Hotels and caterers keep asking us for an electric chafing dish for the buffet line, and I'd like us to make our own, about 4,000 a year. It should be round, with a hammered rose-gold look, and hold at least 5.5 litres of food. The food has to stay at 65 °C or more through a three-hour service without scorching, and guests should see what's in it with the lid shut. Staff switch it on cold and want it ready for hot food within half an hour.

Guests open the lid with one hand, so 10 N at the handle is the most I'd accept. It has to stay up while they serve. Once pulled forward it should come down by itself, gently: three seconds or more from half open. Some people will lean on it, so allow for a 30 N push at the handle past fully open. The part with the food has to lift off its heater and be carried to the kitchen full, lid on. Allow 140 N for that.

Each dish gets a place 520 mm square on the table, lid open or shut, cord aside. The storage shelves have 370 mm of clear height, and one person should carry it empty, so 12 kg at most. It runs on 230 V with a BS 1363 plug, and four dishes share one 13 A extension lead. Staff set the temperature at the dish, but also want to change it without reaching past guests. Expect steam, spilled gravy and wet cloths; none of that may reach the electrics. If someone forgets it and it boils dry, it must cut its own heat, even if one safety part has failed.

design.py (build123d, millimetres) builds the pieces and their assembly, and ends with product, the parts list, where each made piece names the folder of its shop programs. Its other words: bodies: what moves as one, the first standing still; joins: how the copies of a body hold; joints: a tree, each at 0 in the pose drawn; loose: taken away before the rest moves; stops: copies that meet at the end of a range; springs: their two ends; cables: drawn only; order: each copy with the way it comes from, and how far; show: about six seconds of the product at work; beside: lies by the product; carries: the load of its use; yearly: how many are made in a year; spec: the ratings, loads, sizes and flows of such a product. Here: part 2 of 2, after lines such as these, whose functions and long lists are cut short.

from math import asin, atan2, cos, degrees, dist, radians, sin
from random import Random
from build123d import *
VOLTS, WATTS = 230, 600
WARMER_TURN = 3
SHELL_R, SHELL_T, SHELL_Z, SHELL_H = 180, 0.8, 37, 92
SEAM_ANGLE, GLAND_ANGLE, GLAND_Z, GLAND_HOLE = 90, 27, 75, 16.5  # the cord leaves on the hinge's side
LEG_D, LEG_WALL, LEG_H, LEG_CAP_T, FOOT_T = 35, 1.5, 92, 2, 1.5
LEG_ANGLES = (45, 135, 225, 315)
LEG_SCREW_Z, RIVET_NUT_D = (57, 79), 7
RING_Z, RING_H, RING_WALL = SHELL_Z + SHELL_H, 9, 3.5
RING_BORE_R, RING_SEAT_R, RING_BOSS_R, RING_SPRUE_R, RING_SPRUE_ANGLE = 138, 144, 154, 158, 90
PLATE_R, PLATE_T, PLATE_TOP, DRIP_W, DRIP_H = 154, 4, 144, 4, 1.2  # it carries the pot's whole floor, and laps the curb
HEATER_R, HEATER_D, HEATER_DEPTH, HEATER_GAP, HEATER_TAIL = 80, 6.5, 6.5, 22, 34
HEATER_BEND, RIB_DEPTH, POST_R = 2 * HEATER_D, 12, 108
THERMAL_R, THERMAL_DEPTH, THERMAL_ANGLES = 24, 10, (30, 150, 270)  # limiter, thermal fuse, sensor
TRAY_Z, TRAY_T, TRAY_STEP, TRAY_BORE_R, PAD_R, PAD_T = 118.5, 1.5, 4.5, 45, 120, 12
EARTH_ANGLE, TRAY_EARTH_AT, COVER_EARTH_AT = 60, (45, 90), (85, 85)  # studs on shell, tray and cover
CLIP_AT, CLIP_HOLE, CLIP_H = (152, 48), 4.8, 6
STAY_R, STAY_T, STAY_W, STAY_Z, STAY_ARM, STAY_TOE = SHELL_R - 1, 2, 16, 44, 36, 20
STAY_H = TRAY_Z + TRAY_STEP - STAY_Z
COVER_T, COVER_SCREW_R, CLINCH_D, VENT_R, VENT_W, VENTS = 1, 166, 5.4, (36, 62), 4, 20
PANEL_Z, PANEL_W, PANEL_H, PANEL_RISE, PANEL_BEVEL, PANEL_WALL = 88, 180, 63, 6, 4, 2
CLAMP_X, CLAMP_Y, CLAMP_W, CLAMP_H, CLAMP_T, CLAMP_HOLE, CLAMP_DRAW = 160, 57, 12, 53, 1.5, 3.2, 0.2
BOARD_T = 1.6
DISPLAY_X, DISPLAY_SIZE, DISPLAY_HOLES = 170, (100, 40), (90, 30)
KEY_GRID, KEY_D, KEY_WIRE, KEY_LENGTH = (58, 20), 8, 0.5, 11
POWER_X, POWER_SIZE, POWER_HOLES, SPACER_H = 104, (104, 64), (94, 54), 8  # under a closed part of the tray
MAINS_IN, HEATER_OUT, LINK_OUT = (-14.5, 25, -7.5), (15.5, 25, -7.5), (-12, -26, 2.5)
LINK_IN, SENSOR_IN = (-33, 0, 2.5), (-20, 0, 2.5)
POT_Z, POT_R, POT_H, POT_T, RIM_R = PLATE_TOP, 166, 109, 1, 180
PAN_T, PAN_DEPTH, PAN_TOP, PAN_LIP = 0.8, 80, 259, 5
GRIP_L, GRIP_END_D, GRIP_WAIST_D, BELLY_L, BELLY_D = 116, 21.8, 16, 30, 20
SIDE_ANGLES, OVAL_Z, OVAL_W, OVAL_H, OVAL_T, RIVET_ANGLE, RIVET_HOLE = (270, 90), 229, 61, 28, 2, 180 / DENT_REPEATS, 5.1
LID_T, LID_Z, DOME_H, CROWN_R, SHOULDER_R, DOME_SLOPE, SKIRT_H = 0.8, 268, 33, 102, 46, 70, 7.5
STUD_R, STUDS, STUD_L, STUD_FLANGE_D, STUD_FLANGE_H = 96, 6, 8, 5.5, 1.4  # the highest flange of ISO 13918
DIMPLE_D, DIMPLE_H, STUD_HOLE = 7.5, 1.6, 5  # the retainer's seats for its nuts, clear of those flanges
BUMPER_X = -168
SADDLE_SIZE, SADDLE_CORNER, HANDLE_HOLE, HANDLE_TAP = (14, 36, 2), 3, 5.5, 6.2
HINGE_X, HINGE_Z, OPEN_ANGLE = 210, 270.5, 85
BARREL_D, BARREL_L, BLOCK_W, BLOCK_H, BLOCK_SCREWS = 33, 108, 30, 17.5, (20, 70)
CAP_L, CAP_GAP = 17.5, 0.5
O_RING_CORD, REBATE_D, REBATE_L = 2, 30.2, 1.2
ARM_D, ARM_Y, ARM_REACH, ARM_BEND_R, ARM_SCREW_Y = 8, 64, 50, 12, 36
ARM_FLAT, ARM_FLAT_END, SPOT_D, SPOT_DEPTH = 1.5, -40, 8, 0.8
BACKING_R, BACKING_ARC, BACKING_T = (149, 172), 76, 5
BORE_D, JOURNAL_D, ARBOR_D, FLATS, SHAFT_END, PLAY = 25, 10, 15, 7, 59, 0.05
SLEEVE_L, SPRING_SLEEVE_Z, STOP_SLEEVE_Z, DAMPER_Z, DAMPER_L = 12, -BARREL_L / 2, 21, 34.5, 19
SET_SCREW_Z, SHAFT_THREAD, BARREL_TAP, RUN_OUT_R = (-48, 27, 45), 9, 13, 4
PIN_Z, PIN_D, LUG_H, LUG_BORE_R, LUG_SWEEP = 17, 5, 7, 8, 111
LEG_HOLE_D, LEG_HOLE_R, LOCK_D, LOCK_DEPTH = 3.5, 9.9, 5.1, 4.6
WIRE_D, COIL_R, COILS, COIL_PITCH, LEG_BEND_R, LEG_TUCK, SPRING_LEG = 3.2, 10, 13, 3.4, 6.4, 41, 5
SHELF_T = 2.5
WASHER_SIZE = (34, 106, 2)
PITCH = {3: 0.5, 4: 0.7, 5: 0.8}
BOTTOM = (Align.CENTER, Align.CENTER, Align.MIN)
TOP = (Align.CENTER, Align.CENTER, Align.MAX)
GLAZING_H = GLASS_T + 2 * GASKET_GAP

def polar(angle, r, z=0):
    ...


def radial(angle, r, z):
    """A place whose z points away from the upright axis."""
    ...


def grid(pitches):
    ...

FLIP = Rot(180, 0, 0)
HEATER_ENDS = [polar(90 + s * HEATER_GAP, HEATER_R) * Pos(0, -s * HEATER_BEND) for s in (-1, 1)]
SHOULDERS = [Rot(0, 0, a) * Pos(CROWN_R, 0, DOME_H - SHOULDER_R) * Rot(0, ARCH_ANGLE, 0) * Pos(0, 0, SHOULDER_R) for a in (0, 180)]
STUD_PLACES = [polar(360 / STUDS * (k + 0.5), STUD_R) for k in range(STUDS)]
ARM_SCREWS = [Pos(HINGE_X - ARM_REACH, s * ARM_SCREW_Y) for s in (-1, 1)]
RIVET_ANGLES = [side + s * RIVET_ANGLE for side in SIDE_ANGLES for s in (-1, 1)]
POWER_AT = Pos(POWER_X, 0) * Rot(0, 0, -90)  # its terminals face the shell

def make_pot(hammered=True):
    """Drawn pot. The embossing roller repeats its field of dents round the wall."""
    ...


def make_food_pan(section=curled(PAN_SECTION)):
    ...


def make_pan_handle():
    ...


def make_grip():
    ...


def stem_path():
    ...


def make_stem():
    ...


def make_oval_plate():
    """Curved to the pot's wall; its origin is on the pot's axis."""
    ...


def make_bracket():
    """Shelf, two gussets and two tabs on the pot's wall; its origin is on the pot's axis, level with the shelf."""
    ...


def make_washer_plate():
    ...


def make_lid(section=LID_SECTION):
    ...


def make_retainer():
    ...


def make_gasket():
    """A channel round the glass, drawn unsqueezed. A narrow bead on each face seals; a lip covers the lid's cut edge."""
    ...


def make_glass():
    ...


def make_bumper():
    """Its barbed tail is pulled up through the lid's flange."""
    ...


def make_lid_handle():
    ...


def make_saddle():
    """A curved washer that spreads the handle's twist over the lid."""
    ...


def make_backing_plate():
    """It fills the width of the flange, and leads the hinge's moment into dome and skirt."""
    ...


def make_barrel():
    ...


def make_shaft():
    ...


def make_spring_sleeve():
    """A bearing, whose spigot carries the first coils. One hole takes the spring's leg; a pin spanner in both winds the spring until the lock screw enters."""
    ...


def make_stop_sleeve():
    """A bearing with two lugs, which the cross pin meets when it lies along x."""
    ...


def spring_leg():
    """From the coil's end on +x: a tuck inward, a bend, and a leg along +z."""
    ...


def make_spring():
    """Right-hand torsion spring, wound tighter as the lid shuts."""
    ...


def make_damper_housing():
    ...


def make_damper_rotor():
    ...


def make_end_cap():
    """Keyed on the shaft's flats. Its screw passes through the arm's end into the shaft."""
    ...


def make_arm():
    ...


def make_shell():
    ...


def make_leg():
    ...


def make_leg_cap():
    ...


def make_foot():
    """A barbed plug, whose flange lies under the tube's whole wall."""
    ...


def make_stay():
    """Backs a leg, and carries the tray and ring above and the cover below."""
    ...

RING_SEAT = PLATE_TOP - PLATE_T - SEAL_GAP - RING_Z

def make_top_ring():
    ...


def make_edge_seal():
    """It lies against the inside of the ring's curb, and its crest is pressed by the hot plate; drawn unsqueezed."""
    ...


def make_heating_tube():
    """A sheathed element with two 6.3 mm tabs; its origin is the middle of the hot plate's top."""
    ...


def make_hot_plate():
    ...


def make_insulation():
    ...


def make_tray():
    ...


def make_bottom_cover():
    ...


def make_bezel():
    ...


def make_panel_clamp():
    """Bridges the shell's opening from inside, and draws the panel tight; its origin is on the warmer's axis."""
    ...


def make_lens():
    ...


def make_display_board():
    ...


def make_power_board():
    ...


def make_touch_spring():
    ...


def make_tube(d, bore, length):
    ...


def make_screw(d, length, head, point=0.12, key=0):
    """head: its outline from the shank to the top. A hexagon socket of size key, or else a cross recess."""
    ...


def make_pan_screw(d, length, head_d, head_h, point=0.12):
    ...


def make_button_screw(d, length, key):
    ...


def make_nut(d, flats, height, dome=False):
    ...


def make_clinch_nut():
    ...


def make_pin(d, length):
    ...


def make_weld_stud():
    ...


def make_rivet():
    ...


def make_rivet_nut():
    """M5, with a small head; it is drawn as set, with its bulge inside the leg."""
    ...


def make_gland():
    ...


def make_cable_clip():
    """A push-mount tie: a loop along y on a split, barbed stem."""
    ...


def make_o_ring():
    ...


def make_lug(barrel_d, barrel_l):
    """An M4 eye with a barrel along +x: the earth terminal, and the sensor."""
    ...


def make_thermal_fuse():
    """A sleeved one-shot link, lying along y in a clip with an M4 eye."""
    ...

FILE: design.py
def make_limiter():
    """A half-inch bimetal disc switch with an M4 stud and two 6.3 mm tabs."""
    with BuildPart() as limiter:
        Cylinder(2, 5, align=TOP)
        with BuildSketch():
            RegularPolygon(8, 6, major_radius=False)
        extrude(amount=3)
        Cylinder(7.8, 12, align=BOTTOM)
        with Locations([(0, s * 5, 12) for s in (-1, 1)]):
            Box(6.3, 0.8, 8, align=BOTTOM)
    return limiter.part

def make_plug():  # BS 1363, lying on its back
    with BuildPart() as plug:
        with BuildSketch():
            Trapezoid(50, 48, 78)
            fillet(vertices(), 8)
        extrude(amount=20)
        with Locations((0, 11.1, 20)):
            Box(4, 8, 22.7, align=BOTTOM)
        with Locations([(s * 11.1, -11.1, 20) for s in (-1, 1)]):
            Box(6.35, 4, 17.7, align=BOTTOM)
    return plug.part


def make_handset():
    with BuildPart() as handset:
        with BuildSketch():
            RectangleRounded(86, 40, 5)
        extrude(amount=6.5)
        with BuildSketch(Plane.XY.offset(6.5)):
            with GridLocations(24, 18, 2, 2):
                Circle(5)
        extrude(amount=0.5)
    return handset.part


# ---------------------------------------------------------------- places

WARMER = Rot(0, 0, WARMER_TURN)
PLATE = WARMER * Pos(0, 0, PLATE_TOP)
PANEL = WARMER * Rot(0, 0, 180) * Pos(0, 0, PANEL_Z)
DISPLAY = PANEL * Plane.YZ.offset(DISPLAY_X - BOARD_T).location
CLAMPS = [PANEL, PANEL * FLIP]
POWER = WARMER * POWER_AT * Pos(0, 0, STAY_Z - COVER_T + SPACER_H)
CLIP = WARMER * Pos(*CLIP_AT, STAY_Z)
LEGS = [WARMER * polar(a, SHELL_R + LEG_D / 2) for a in LEG_ANGLES]
LIMITER, FUSE, SENSOR = [PLATE * polar(a, THERMAL_R, -THERMAL_DEPTH) * FLIP for a in THERMAL_ANGLES]
SHELL_STUD = WARMER * radial(EARTH_ANGLE, SHELL_R - SHELL_T - 0.02, GLAND_Z) * FLIP
EARTHS = [SHELL_STUD * Pos(0, 0, STUD_FLANGE_H), WARMER * Pos(*TRAY_EARTH_AT, TRAY_Z) * FLIP * Rot(0, 0, 270),
          WARMER * Pos(*COVER_EARTH_AT, STAY_Z) * Rot(0, 0, 135)]
GLAND = WARMER * radial(GLAND_ANGLE, SHELL_R, GLAND_Z)
PLUG = WARMER * Pos(130, 240) * Rot(0, 0, 50)
SIDES = [polar(a, 0, OVAL_Z) for a in SIDE_ANGLES]
LID = Pos(0, 0, LID_Z)
LID_INSIDE = LID * Pos(0, 0, DOME_H - LID_T)
PANE = LID_INSIDE * Pos(0, 0, -GLAZING_H / 2)
HINGE = Pos(HINGE_X, 0, HINGE_Z) * Rot(90, 0, 0)
SHELF_Z = HINGE_Z - BLOCK_H
CAPS = [HINGE * end * Pos(0, 0, BARREL_L / 2 + CAP_GAP) for end in (Location(), FLIP)]

# The cross pin stands upright with the lid shut; the spring's leg bears on one side of it, a lug waits on the other
LEG_TIP = spring_leg() @ 1
LEG_ANGLE = degrees(atan2(LEG_TIP.Y, LEG_TIP.X))
SPRING_ANGLE = 90 + degrees(asin((PIN_D + WIRE_D) / 2 / LEG_HOLE_R)) - LEG_ANGLE
SPRING = HINGE * Rot(0, 0, SPRING_ANGLE) * Pos(0, 0, SPRING_SLEEVE_Z + SLEEVE_L + LEG_BEND_R)
SPRING_TURN = SPRING_ANGLE - LEG_ANGLE - degrees((LEG_HOLE_D - WIRE_D) / 2 / LEG_HOLE_R)
STOP_TURN = 90 - OPEN_ANGLE

if __name__ == "__main__":
    grip, stem, oval, rivet, saddle, cap = make_grip(), make_stem(), make_oval_plate(), make_rivet(), make_saddle(), make_end_cap()
    leg, leg_cap, foot, rivet_nut, stay, touch_spring = make_leg(), make_leg_cap(), make_foot(), make_rivet_nut(), make_stay(), make_touch_spring()
    m3x6, m4x6, m4x10, m5x12 = (make_pan_screw(*s) for s in ((3, 6, 5.6, 2.4), (4, 6, 8, 3.1), (4, 10, 8, 3.1), (5, 12, 9.5, 3.7)))
    ring_screw, board_screw = make_pan_screw(3.5, 13, 6.6, 2.9, 0.8), make_pan_screw(2.9, 9.5, 5.5, 2.4, 0.8)
    handle_screw, hinge_screw = make_button_screw(5, 8, 3), make_button_screw(4, 12, 2.5)
    cap_screw = make_screw(4, 20, [(2, -2.2), (3.75, -0.45), (3.75, 0)])
    set_screw, lock_screw = (make_screw(5, length, [(2.5, 0)], key=2.5) for length in (6, 10))
    clinch_stud, lock_washer, terminal, m4_nut = make_pin(4, 10), make_tube(8, 4.3, 0.8), make_lug(4, 8), make_nut(4, 7, 3.2)
    weld_stud, dome_nut, clinch_nut, spacer = make_weld_stud(), make_nut(4, 7, 3.2, dome=True), make_clinch_nut(), make_tube(4.2, 3, SPACER_H)
    pan_handle, panel_clamp, o_ring, washer = make_pan_handle(), make_panel_clamp(), make_o_ring(), make_tube(9, 4.3, 0.8)
    grip_centre = Vector(POT_R + OVAL_T, 0, 0) + stem_path() @ 1 + stem_path() % 1 * BELLY_D / 2

    assembly = Compound(children=[
        WARMER * Pos(0, 0, SHELL_Z) * make_shell(),  # Shell-1
        *[place * Pos(0, 0, FOOT_T) * leg for place in LEGS],  # Leg
        *[place * Pos(0, 0, LEG_H - LEG_CAP_T) * leg_cap for place in LEGS],  # Leg cap
        *[place * foot for place in LEGS],  # Foot
        *[WARMER * radial(a, SHELL_R, z) * FLIP * rivet_nut for a in LEG_ANGLES for z in LEG_SCREW_Z],  # Rivet nut
        *[WARMER * polar(a, STAY_R, STAY_Z) * stay for a in LEG_ANGLES],  # Stay
        *[WARMER * polar(a, COVER_SCREW_R, STAY_Z + STAY_T) * clinch_nut for a in LEG_ANGLES],  # Clinch nut
        *[WARMER * radial(a, STAY_R - STAY_T, z) * FLIP * m5x12 for a in LEG_ANGLES for z in LEG_SCREW_Z],  # Leg screw
        WARMER * Pos(0, 0, RING_Z) * make_top_ring(),  # Top ring-1
        *[WARMER * polar(a, RING_BOSS_R, STAY_Z + STAY_H - STAY_T) * FLIP * ring_screw for a in LEG_ANGLES],  # Ring screw
        WARMER * Pos(0, 0, RING_Z + RING_SEAT) * make_edge_seal(),  # Edge seal-1
        PLATE * make_hot_plate(),  # Hot plate-1
        PLATE * make_heating_tube(),  # Heating tube-1
        LIMITER * make_limiter(),  # Limiter-1
        FUSE * make_thermal_fuse(),  # Thermal fuse-1
        SENSOR * make_lug(4, 10),  # Sensor-1
        *[place * Pos(0, 0, 0.8) * m4x6 for place in (FUSE, SENSOR)],  # Clip screw
        WARMER * Pos(0, 0, TRAY_Z + TRAY_T) * make_insulation(),  # Insulation-1
        WARMER * Pos(0, 0, TRAY_Z) * make_tray(),  # Tray-1
        *[WARMER * polar(a, POST_R, TRAY_Z) * FLIP * m4x10 for a in LEG_ANGLES],  # Plate screw
        SHELL_STUD * weld_stud,  # Shell stud-1
        *[place * Pos(0, 0, -t) * clinch_stud for place, t in zip(EARTHS[1:], (TRAY_T, COVER_T))],  # Earth stud
        *[place * lock_washer for place in EARTHS],  # Earth washer
        *[place * Pos(0, 0, 0.8) * terminal for place in EARTHS],  # Earth terminal
        *[place * Pos(0, 0, 1.6) * m4_nut for place in EARTHS],  # Earth nut
        WARMER * Pos(0, 0, STAY_Z) * make_bottom_cover(),  # Bottom cover-1
        *[WARMER * polar(a, COVER_SCREW_R, STAY_Z - COVER_T) * FLIP * m4x6 for a in LEG_ANGLES],  # Cover screw
        *[POWER * Pos(x, y, -SPACER_H) * spacer for x, y in grid(POWER_HOLES)],  # Spacer
        POWER * make_power_board(),  # Power board-1
        *[POWER * Pos(x, y, BOARD_T) * m3x6 for x, y in grid(POWER_HOLES)],  # Spacer screw
        CLIP * make_cable_clip(),  # Cable clip-1
        PANEL * make_bezel(),  # Bezel-1
        *[place * panel_clamp for place in CLAMPS],  # Panel clamp
        *[place * Pos(CLAMP_X - CLAMP_T, CLAMP_Y) * Rot(0, -90, 0) * board_screw for place in CLAMPS],  # Panel screw
        PANEL * make_lens(),  # Lens-1
        DISPLAY * make_display_board(),  # Display board-1
        *[DISPLAY * Pos(x, y, BOARD_T) * touch_spring for x, y in grid(KEY_GRID)],  # Touch spring
        *[DISPLAY * Pos(p) * FLIP * board_screw for p in grid(DISPLAY_HOLES)],  # Board screw
        GLAND * make_gland(),  # Gland-1
        GLAND * Pos(0, 0, -SHELL_T - 0.5) * FLIP * make_nut(16, 24, 8),  # Gland nut-1
        PLUG * make_plug(),  # Plug-1
        Pos(-40, 230) * make_handset(),  # Handset-1
        Pos(0, 0, POT_Z) * make_pot(),  # Pot-1
        *[side * oval for side in SIDES],  # Oval plate
        *[side * Pos(POT_R + OVAL_T, 0) * stem for side in SIDES],  # Stem
        *[side * Pos(grip_centre) * Rot(90, 0, 0) * grip for side in SIDES],  # Grip
        *[radial(a, POT_R + OVAL_T - 0.02, OVAL_Z) * rivet for a in RIVET_ANGLES],  # Rivet
        Pos(0, 0, SHELF_Z) * make_bracket(),  # Bracket-1
        Pos(0, 0, PAN_TOP) * make_food_pan(),  # Food pan-1
        *[polar(a, 0, PAN_TOP) * pan_handle for a in SIDE_ANGLES],  # Pan handle
        Pos(HINGE_X, 0, SHELF_Z - SHELF_T - WASHER_SIZE[2]) * make_washer_plate(),  # Washer plate-1
        *[Pos(HINGE_X + x, y, SHELF_Z - SHELF_T - WASHER_SIZE[2]) * FLIP * hinge_screw for x, y in grid(BLOCK_SCREWS)],  # Barrel screw
        HINGE * make_barrel(),  # Barrel-1
        HINGE * polar(SPRING_TURN, 0, SPRING_SLEEVE_Z) * make_spring_sleeve(),  # Spring sleeve-1
        HINGE * polar(STOP_TURN, 0, STOP_SLEEVE_Z) * make_stop_sleeve(),  # Stop sleeve-1
        *[Pos(HINGE_X, -z, SHELF_Z) * FLIP * lock_screw for z in SET_SCREW_Z[:2]],  # Lock screw
        Pos(HINGE_X, -SET_SCREW_Z[2], SHELF_Z + PLAY) * FLIP * set_screw,  # Set screw-1
        SPRING * make_spring(),  # Torsion spring-1
        HINGE * Pos(0, 0, DAMPER_Z) * make_damper_housing(),  # Damper housing-1
        HINGE * Pos(0, 0, DAMPER_Z) * make_damper_rotor(),  # Damper rotor-1
        HINGE * make_shaft(),  # Shaft-1
        HINGE * Pos(0, 12, PIN_Z) * Rot(90, 0, 0) * make_pin(PIN_D, 24),  # Cross pin-1
        *[place * Pos(0, 0, -(CAP_GAP + REBATE_L) / 2) * o_ring for place in CAPS],  # O-ring
        *[place * cap for place in CAPS],  # End cap
        *[place * Pos(0, 0, CAP_L) * cap_screw for place in CAPS],  # Cap screw
        Pos(HINGE_X, 0, HINGE_Z) * make_arm(),  # Arm-1

        *[place * Pos(0, 0, HINGE_Z + ARM_D / 2 - SPOT_DEPTH) * hinge_screw for place in ARM_SCREWS],  # Arm screw
        LID * Pos(0, 0, -LID_T - BACKING_T) * make_backing_plate(),  # Backing plate-1
        LID * make_lid(),  # Lid-1
        LID * make_lid_handle(),  # Lid handle-1
        *[LID * place * saddle for place in SHOULDERS],  # Saddle
        *[LID * place * Pos(0, 0, -LID_T - SADDLE_SIZE[2] - 0.27) * FLIP * handle_screw for place in SHOULDERS],  # Handle screw
        LID * Pos(BUMPER_X, 0) * make_bumper(),  # Bumper-1
        PANE * make_glass(),  # Glass-1
        PANE * make_gasket(),  # Gasket-1
        LID_INSIDE * make_retainer(),  # Retainer-1
        *[LID_INSIDE * place * FLIP * weld_stud for place in STUD_PLACES],  # Weld stud
        *[LID_INSIDE * place * FLIP * Pos(0, 0, DIMPLE_H + LID_T) * washer for place in STUD_PLACES],  # Stud washer
        *[LID_INSIDE * place * FLIP * Pos(0, 0, DIMPLE_H + LID_T + 0.8) * dome_nut for place in STUD_PLACES],  # Dome nut
    ])


def at(place, x=0, y=0, z=0):
    return list((place * Pos(x, y, z)).position)


def way(place, x=0, y=0, z=0):
    return list((place * Pos(x, y, z)).position - place.position)


def copies(name, count):
    return [f"{name}-{k + 1}" for k in range(count)]


def made(folder, material, finish, **more):
    return {"folder": folder, "material": material, "finish": finish, **more}


def bought(name, finish="stainless steel", **more):
    return {"bought": name, "finish": finish, **more}


def thread(male, d, start, end):
    return [{"male": male, "d": d, "pitch": PITCH[d], "from": [0, 0, start], "to": [0, 0, end]}]


def put(names, origin=None, travel=40):
    step = {"put": [names] if isinstance(names, str) else names}
    return step | {"from": origin, "travel": travel} if origin else step


def wire(d, finish, *points):
    """A cable through (place, point, direction), each in that place's own axes."""
    return {"d": d, "finish": finish, "through": [["warmer", at(p, *xyz), way(p, *heading)] for p, xyz, heading in points]}


def pin(connector, k, z, ahead=0):
    x, y, pitch = connector
    return x + k * pitch, y + ahead, z


def mouth(block, k, heading):
    """The wire entry of a terminal block on the power board."""
    return POWER, pin(block, k, BOARD_T + 4, 5.5), heading


UP, DOWN, NEAR, FAR = [0, 0, 1], [0, 0, -1], [0, -1, 0], [0, 1, 0]
STEEL, GALVANISED, BRIGHT = "stainless steel 304", "galvanised steel DX51D", "chrome"
ROSE = "copper"  # a rose-gold vacuum coat
BROWN, BLUE, GREEN = "#7a4a21", "#1c5fc0", "#2f9e44"  # the earth cores are green and yellow
DAMPER = "one-way rotary oil damper 25 x 19, hollow shaft, 1 N m"
WELD_STUD = bought("ISO 13918 weld stud M4 x 8", material=STEEL, grams=0.8, threads=thread(True, 4, STUD_FLANGE_H, STUD_L))
CORD_END = (GLAND, (0, 0, -22), DOWN)
EARTH_ENDS = [[(place, (14.5, 0, 2.8), (s, 0, 0)) for s in (-1, 1)] for place in EARTHS]  # into and out of each terminal

product = {
    "name": "Round electric chafing dish, 36 cm, 6 L",
    "yearly": 4000,
    "pieces": {
        "Pot": made("pot", STEEL, ROSE, inside="stainless steel"),
        "Food pan": made("food_pan", STEEL, "stainless steel"),
        "Pan handle": made("pan_handle", STEEL, "stainless steel"),
        "Grip": made("grip", STEEL, ROSE),
        "Stem": made("stem", STEEL, ROSE),
        "Oval plate": made("oval_plate", STEEL, ROSE),
        "Bracket": made("bracket", STEEL, "stainless steel"),  # masked while the pot is coloured, as is the lid's backing plate
        "Washer plate": made("washer_plate", STEEL, "stainless steel"),
        "Lid": made("lid", STEEL, ROSE),
        "Retainer": made("retainer", STEEL, "stainless steel"),
        "Gasket": made("gasket", "silicone", "grey rubber"),
        "Bumper": made("bumper", "silicone", "black rubber"),
        "Lid handle": made("lid_handle", STEEL, BRIGHT),
        "Saddle": made("saddle", STEEL, "stainless steel"),
        "Backing plate": made("backing_plate", STEEL, "stainless steel"),
        "Barrel": made("barrel", "zinc", BRIGHT),
        "Shaft": made("shaft", "stainless steel 303", "stainless steel"),
        "Spring sleeve": made("spring_sleeve", "brass C360", "brass"),
        "Stop sleeve": made("stop_sleeve", "brass C360", "brass"),
        "Torsion spring": made("torsion_spring", "stainless spring steel 301", "stainless steel"),
        "End cap": made("end_cap", "stainless steel 303", BRIGHT),
        "Arm": made("arm", STEEL, BRIGHT),
        "Shell": made("shell", STEEL, ROSE),  # silicone sealant closes its joints with ring and panel, and the leg screws' holes
        "Leg": made("leg", STEEL, ROSE),
        "Leg cap": made("leg_cap", STEEL, ROSE),
        "Foot": made("foot", "rubber EPDM", "black rubber"),
        "Stay": made("stay", STEEL, "stainless steel"),
        "Top ring": made("top_ring", "PBT-GF30 V0", "black plastic"),
        "Edge seal": made("edge_seal", "silicone", "black rubber"),
        "Hot plate": made("hot_plate", "aluminium A380", "black paint"),  # heat-resisting
        "Insulation": made("insulation", "felt", "white felt"),  # needled glass fibre, good to 550 C
        "Tray": made("tray", GALVANISED, "zinc steel"),
        "Bottom cover": made("bottom_cover", GALVANISED, "zinc steel"),
        "Bezel": made("bezel", "PC-ABS V0", "black plastic"),
        "Panel clamp": made("panel_clamp", STEEL, "stainless steel"),
        "Lens": made("lens", "PC", "#26262a plastic"),
        "Display board": made("display_board", "FR4", "green plastic"),
        "Power board": made("power_board", "FR4", "green plastic"),
        "Touch spring": made("touch_spring", "spring steel", "tin"),
        "Glass": bought("toughened glass disc 160 x 4", "clear", material="glass", grams=201),
        "Heating tube": bought("sheathed heating element 230 V 600 W, 6.5 mm", material=STEEL, grams=90),
        "Limiter": bought("bimetal thermostat cut-out KSD301 150 C 250 V 10 A, M4 stud", "aluminium", grams=8, threads=thread(True, 4, 0, -5)),
        "Thermal fuse": bought("thermal fuse 192 C 250 V 10 A, sleeved, in its clip", grams=3),
        "Sensor": bought("NTC thermistor 100k in an M4 ring lug", grams=1),
        "Damper housing": bought(DAMPER, "zinc", material="zinc", grams=25),
        "Damper rotor": bought(DAMPER, "black plastic", material="PA6-GF30", grams=8),
        "Plug": bought("BS 1363 mains plug with 5 A fuse, on a 3 x 0.75 mm2 cord", "black plastic", material="PVC", grams=60),
        "Handset": bought("infrared handset with four keys, a complete unit", "black plastic", material="ABS", grams=15),
        "O-ring": bought("ORING 25x2", "black rubber", material="rubber EPDM"),  # the hinge is packed with silicone grease
        "Cable clip": bought("push-mount cable tie for a 4.8 mm hole", "white plastic", material="PA6", grams=0.5),
        "Gland": bought("GLAND M16", "black plastic"),
        "Gland nut": bought("ISO4035 M16x1.5"),
        "Shell stud": WELD_STUD,
        "Earth stud": bought("STUD M4x10"),
        "Earth washer": bought("DIN 6798 A serrated lock washer M4", material=STEEL, grams=0.2),
        "Earth terminal": bought("crimp ring terminal M4", "tin", material="copper", grams=1),
        "Earth nut": bought("ISO4032 M4"),
        "Clinch nut": bought("CLINCH M4", material="stainless steel 420"),  # the hardened kind, made for stainless sheet
        "Spacer": bought("STANDOFF M3x8"),
        "Spacer screw": bought("ISO7045 M3x6"),
        "Rivet nut": bought("blind rivet nut M5, knurled, small head", material=STEEL, grams=1.6, set=True, threads=thread(False, 5, -3.5, -9)),
        "Leg screw": bought("ISO7045 M5x12"),
        "Ring screw": bought("TAPPING 3.5x13"),
        "Board screw": bought("TAPPING 2.9x9.5"),
        "Panel screw": bought("TAPPING 2.9x9.5"),
        "Clip screw": bought("ISO7045 M4x6"),
        "Cover screw": bought("ISO7045 M4x6"),
        "Plate screw": bought("ISO7045 M4x10"),
        "Rivet": bought("RIVET 5x3", material=STEEL),
        "Barrel screw": bought("ISO7380 M4x12", material=STEEL),  # the screws of hinge and lid also have thread locker
        "Arm screw": bought("ISO7380 M4x12", material=STEEL),
        "Handle screw": bought("ISO7380 M5x8", material=STEEL),
        "Cap screw": bought("DIN 965 countersunk cross-head screw M4 x 20", material=STEEL, grams=2, threads=thread(True, 4, -2.2, -20)),
        "Set screw": bought("ISO4026 M5x6", material=STEEL),
        "Lock screw": bought("ISO4026 M5x10", material=STEEL),
        "Cross pin": bought("ISO2338 5x24"),
        "Weld stud": WELD_STUD,
        "Stud washer": bought("ISO7089 M4", material=STEEL),
        "Dome nut": bought("DIN1587 M4", material=STEEL),
    },
    "bodies": {
        "warmer": ["Shell-1"],
        "pot": ["Pot-1", "Food pan-1", "Bracket-1", "Washer plate-1", "Barrel-1", "Damper housing-1", "Torsion spring-1",
                "Spring sleeve-1", "Stop sleeve-1", "Set screw-1", *copies("Rivet", 4), *copies("Barrel screw", 4),
                *[copy for name in ("Oval plate", "Stem", "Grip", "Pan handle", "Lock screw", "O-ring") for copy in copies(name, 2)]],
        "lid": ["Lid-1", "Lid handle-1", "Bumper-1", "Glass-1", "Gasket-1", "Retainer-1", "Backing plate-1", "Arm-1", "Shaft-1",
                "Cross pin-1", "Damper rotor-1", *copies("Handle screw", 2), *copies("Arm screw", 2), *copies("End cap", 2),
                *copies("Cap screw", 2), *copies("Saddle", 2), *[copy for name in ("Weld stud", "Stud washer", "Dome nut") for copy in copies(name, STUDS)]],
    },
    "joins": [
        *[[f"Leg cap-{k}", f"Leg-{k}", "weld"] for k in (1, 2, 3, 4)],  # TIG, polished flush
        *[[f"Foot-{k}", f"Leg-{k}", "press"] for k in (1, 2, 3, 4)],
        *[[nut, f"Leg-{k // 2 + 1}", "crimp"] for k, nut in enumerate(copies("Rivet nut", 8))],
        *[[f"Stem-{k}", f"{other}-{k}", "weld"] for k in (1, 2) for other in ("Oval plate", "Grip")],  # TIG
        ["Bracket-1", "Pot-1", "weld"],  # spot welds in the tabs, and through the pot's rim into the shelf
        ["Backing plate-1", "Lid-1", "weld"],  # a laser seam all round seals the lap; the lid is polished afterwards
        *[[handle, "Food pan-1", "weld"] for handle in copies("Pan handle", 2)],
        ["Shell stud-1", "Shell-1", "weld"],  # capacitor discharge
        *[[stud, "Lid-1", "weld"] for stud in copies("Weld stud", STUDS)],  # capacitor discharge
        *[[spacer, "Bottom cover-1", "press"] for spacer in copies("Spacer", 4)],
        *[[spring, "Display board-1", "solder"] for spring in copies("Touch spring", 4)],
        *[[f"Clinch nut-{k}", f"Stay-{k}", "press"] for k in (1, 2, 3, 4)],
        ["Cross pin-1", "Shaft-1", "press"],  # m6 in a reamed hole; the barrel's bore keeps it in
        ["Earth stud-1", "Tray-1", "press"],
        ["Earth stud-2", "Bottom cover-1", "press"],
        ["Hot plate-1", "Heating tube-1", "overmould"],  # the aluminium is die cast round the tube
        ["Lens-1", "Bezel-1", "glue"],
        ["Cable clip-1", "Bottom cover-1", "snap"],
        ["Bumper-1", "Lid-1", "snap"],
        ["Food pan-1", "Pot-1", "rests"],  # it lifts out once the lid is open
    ],
    "joints": [  # the pot lifts right off and has no guide
        {"name": "pot", "type": "slide", "on": "warmer", "moves": "pot", "at": [0, 0, POT_Z], "axis": UP, "range": [0, 50], "loose": True},
        {"name": "lid", "type": "hinge", "on": "pot", "moves": "lid", "at": at(HINGE), "axis": FAR, "range": [0, OPEN_ANGLE]},
    ],
    "stops": [{"joint": "pot", "at": 0, "between": ["Pot-1", "Hot plate-1"]},
              {"joint": "lid", "at": 0, "between": ["Bumper-1", "Food pan-1"]},
              {"joint": "lid", "at": OPEN_ANGLE, "between": ["Cross pin-1", "Stop sleeve-1"]}],
    "springs": [{"copy": "Torsion spring-1", "from": ["pot", at(SPRING * FLIP, *LEG_TIP)],
                 "to": ["lid", at(SPRING * Pos(0, 0, COILS * COIL_PITCH), *LEG_TIP)]}],
    "cables": [  # the cord is 1.2 m long
        wire(6.5, "black plastic", (PLUG, (0, -24, 10), NEAR), (WARMER, (205, 135, 25), (0.2, -1, 1.5)), (GLAND, (0, 0, 25), DOWN), CORD_END),
        # All three cores end on the cover, with slack to lower it; earth is the longest, so that it comes taut last
        *[wire(2.2, f"{colour} plastic", CORD_END, (WARMER, (122, 76, 62 + 3 * k), (0, 1, -1)), (WARMER, (142, 82, 51 + 3 * k), (1, -1, 0)),
               (CLIP, (1.3 - 2.6 * k, 0, CLIP_H), NEAR), mouth(MAINS_IN, k, NEAR)) for k, colour in enumerate((BLUE, BROWN))],
        wire(2.2, f"{GREEN} plastic", CORD_END, (WARMER, (100, 58, 76), (-1, 0, 0)), (WARMER, (45, 66, 62), (-1, 1, -0.5)),
             (WARMER, (42, 122, 52), (1, 1, 0)), EARTH_ENDS[2][0]),
        # Silicone leads: earth on to shell and tray; live from the relay through fuse and limiter to the heater, and back
        wire(2.2, f"{GREEN} rubber", EARTH_ENDS[2][1], (WARMER, (20, 150, 54), (0, 1, 0)), (WARMER, (62, 152, 50), (1, -0.3, 0)), EARTH_ENDS[0][0]),
        wire(2.2, f"{GREEN} rubber", EARTH_ENDS[0][1], (WARMER, (66, 140, 62), (-1, -1, 1)), EARTH_ENDS[1][0]),
        wire(2.2, f"{BROWN} rubber", mouth(HEATER_OUT, 0, FAR), (WARMER, (152, -16, 76), UP), (WARMER, (90, -14, 98), (-1, 0, 0)),
             (WARMER, (-14, 2, 104), (-1, 0, 1)), (FUSE, (9, 12, 2.5), (0, -1, -1))),
        wire(2.2, f"{BROWN} rubber", (FUSE, (9, -12, 2.5), (0, -1, 1)), (WARMER, (0, 30, 106), (1, -0.3, -0.3)), (LIMITER, (0, -5, 20), DOWN)),
        wire(2.2, f"{BROWN} rubber", (LIMITER, (0, 5, 20), UP), (WARMER, (20, 45, 90), FAR), (PLATE * HEATER_ENDS[0], (0, 0, -HEATER_TAIL - 8), UP)),
        wire(2.2, f"{BLUE} rubber", mouth(HEATER_OUT, 1, FAR), (WARMER, (152, -8, 76), UP), (WARMER, (90, 8, 94), (-1, 0.4, 0)),
             (WARMER, (5, 60, 84), (-1, 0.6, 0)), (PLATE * HEATER_ENDS[1], (0, 0, -HEATER_TAIL - 8), UP)),
        # 5 V and the call for heat keep low, away from the heater's tabs; the sensor's leads
        *[wire(1.2, f"{colour} plastic", (POWER, pin(LINK_OUT, k, BOARD_T), UP), (WARMER, (55, 4 - 2 * k, 64), (-1, -0.3, -0.2)),
               (WARMER, (-80, -4 - 2 * k, 62), (-1, 0.2, 0)), (DISPLAY, pin(LINK_IN, k, 0), UP)) for k, colour in enumerate(("red", "black", "yellow"))],
        *[wire(1.2, "white rubber", (SENSOR, (16.5, 2 * k - 1, 2), (1, 0, 2)), (WARMER, (-30, -34 - 2 * k, 100), (-1, 0, -0.3)),
               (DISPLAY, pin(SENSOR_IN, k, 0), UP)) for k in (0, 1)],
    ],
    "order": [
        put("Shell-1"),
        put("Shell stud-1", way(SHELL_STUD, z=1), 15),
        *[step for k in (1, 2, 3, 4) for step in (
            {"group": f"stay {k}", "steps": [put(f"Stay-{k}"), put(f"Clinch nut-{k}", UP, 5)]}, put(f"@stay {k}", UP, 100))],
        *[step for k, place in enumerate(LEGS, 1) for step in (
            {"group": f"leg {k}", "steps": [put(f"Leg-{k}"), put(f"Leg cap-{k}", UP), put(f"Foot-{k}", DOWN),
                                            put([f"Rivet nut-{2 * k - 1}", f"Rivet nut-{2 * k}"], way(place, -1))]},
            put(f"@leg {k}", way(place, 1)),
            {"put": [f"Leg screw-{2 * k - 1}", f"Leg screw-{2 * k}"], "path": [way(place, -50), [0, 0, 100]]})],
        {"group": "display", "steps": [put("Display board-1"), put(copies("Touch spring", 4), way(PANEL, 1))]},
        {"group": "panel", "steps": [put("Bezel-1"), put("Lens-1", way(PANEL, 1)), put("@display", way(PANEL, -1)),
                                     put(copies("Board screw", 4), way(PANEL, -1))]},
        put("@panel", way(PANEL, 1)),
        *[{"put": copies(name, 2), "path": [way(PANEL, -50), [0, 0, 100]]} for name in ("Panel clamp", "Panel screw")],
        put("Gland-1", way(GLAND, z=1)),
        put("Gland nut-1", way(GLAND, z=-1), 15),
        {"group": "tray", "steps": [put("Tray-1"), put("Earth stud-1", UP), put("Insulation-1", UP)]},
        {"group": "plate", "steps": [put("Heating tube-1"), put("Hot plate-1", UP), put(["Limiter-1", "Thermal fuse-1", "Sensor-1"], DOWN),
                                     put(copies("Clip screw", 2), DOWN)]},
        {"group": "heater", "steps": [put("Top ring-1"), put("Edge seal-1", UP), put("@plate", UP, 50), put("@tray", DOWN, 50),
                                      put(copies("Plate screw", 4), DOWN)]},
        put("@heater", UP, 50),
        put(copies("Ring screw", 4), DOWN, 20),
        *[put(f"Earth {name}-{k}", way(EARTHS[k - 1], z=1), 20) for k in (1, 2) for name in ("washer", "terminal", "nut")],
        {"group": "bottom", "steps": [put("Bottom cover-1"), put([*copies("Spacer", 4), "Earth stud-2"], DOWN), put("Power board-1", UP),
                                      put(copies("Spacer screw", 4), UP), put("Cable clip-1", UP),
                                      *[put(f"Earth {name}-3", UP) for name in ("washer", "terminal", "nut")]]},
        put("@bottom", DOWN, 80),
        put(copies("Cover screw", 4), DOWN),
        put(["Plug-1", "Handset-1"], FAR),
        {"group": "pot", "steps": [put("Pot-1"), put("Bracket-1", [1, 0, 0]), *[step for k, side in enumerate(SIDES, 1) for step in (
            {"group": f"handle {k}", "steps": [put(f"Oval plate-{k}"), put(f"Stem-{k}", way(side, 1)), put(f"Grip-{k}", way(side, 1, 0, 1))]},
            put(f"@handle {k}", way(side, 1)))],
            *[put(name, way(Rot(0, 0, a), -1), 15) for name, a in zip(copies("Rivet", 4), RIVET_ANGLES)]]},
        put("@pot", UP),
        {"group": "pan", "steps": [put("Food pan-1"), put(copies("Pan handle", 2), UP)]},
        put("@pan", UP, 100),
        {"group": "shaft", "steps": [put("Shaft-1"), put("Cross pin-1", UP), put("Torsion spring-1", FAR, 80)]},
        {"group": "hinge", "steps": [  # the hinge is built and fitted at its open stop, and drawn shut
            put("Barrel-1"), put("@shaft", FAR, 125), put("Spring sleeve-1", FAR), put("Stop sleeve-1", NEAR, 60),
            put(copies("Lock screw", 2), DOWN), put(["Damper housing-1", "Damper rotor-1"], NEAR), put("Set screw-1", DOWN),
            put("O-ring-1", NEAR), put("O-ring-2", FAR), put("End cap-1", NEAR), put("End cap-2", FAR),
            put("Arm-1", [-1, 0, 0]), put("Cap screw-1", NEAR), put("Cap screw-2", FAR)]},
        {"group": "window", "steps": [put("Glass-1"), put("Gasket-1", UP)]},
        {"group": "lid", "steps": [
            put("Lid-1"), put([*copies("Weld stud", STUDS), "Backing plate-1"], DOWN), put("Lid handle-1", UP),
            *[put(f"{name}-{k}", way(place, z=-1), 15) for name in ("Saddle", "Handle screw") for k, place in enumerate(SHOULDERS, 1)],
            put("Bumper-1", DOWN), put("@window", DOWN, 50), put("Retainer-1", DOWN, 50), put(copies("Stud washer", STUDS), DOWN),
            put(copies("Dome nut", STUDS), DOWN), put("@hinge", UP), put(copies("Arm screw", 2), UP)]},
        put("@lid", UP, 60),
        put("Washer plate-1", DOWN),
        put(copies("Barrel screw", 4), DOWN),
    ],
    "show": [{"light": True, "seconds": 1}, {"move": {"lid": OPEN_ANGLE}, "seconds": 1.5}, {"move": {"lid": OPEN_ANGLE}, "seconds": 0.5},
             {"move": {"lid": 0}, "seconds": 3.5}],
    "beside": ["Handset-1"],
    "carries": [{"on": ["Food pan-1"], "newtons": 60}],
    "spec": {"volts": VOLTS, "watts": WATTS, "size": [None, None, 331], "hot": {"Heating tube-1": 180, "Hot plate-1": 150},  # when boiled dry
             "loads": [{"joint": "lid", "newtons": 30},  # a harder push against the stop tips the full pot
                       *[{"on": grip, "newtons": 70, "way": UP} for grip in copies("Grip", 2)]]},  # the full pot is carried
}
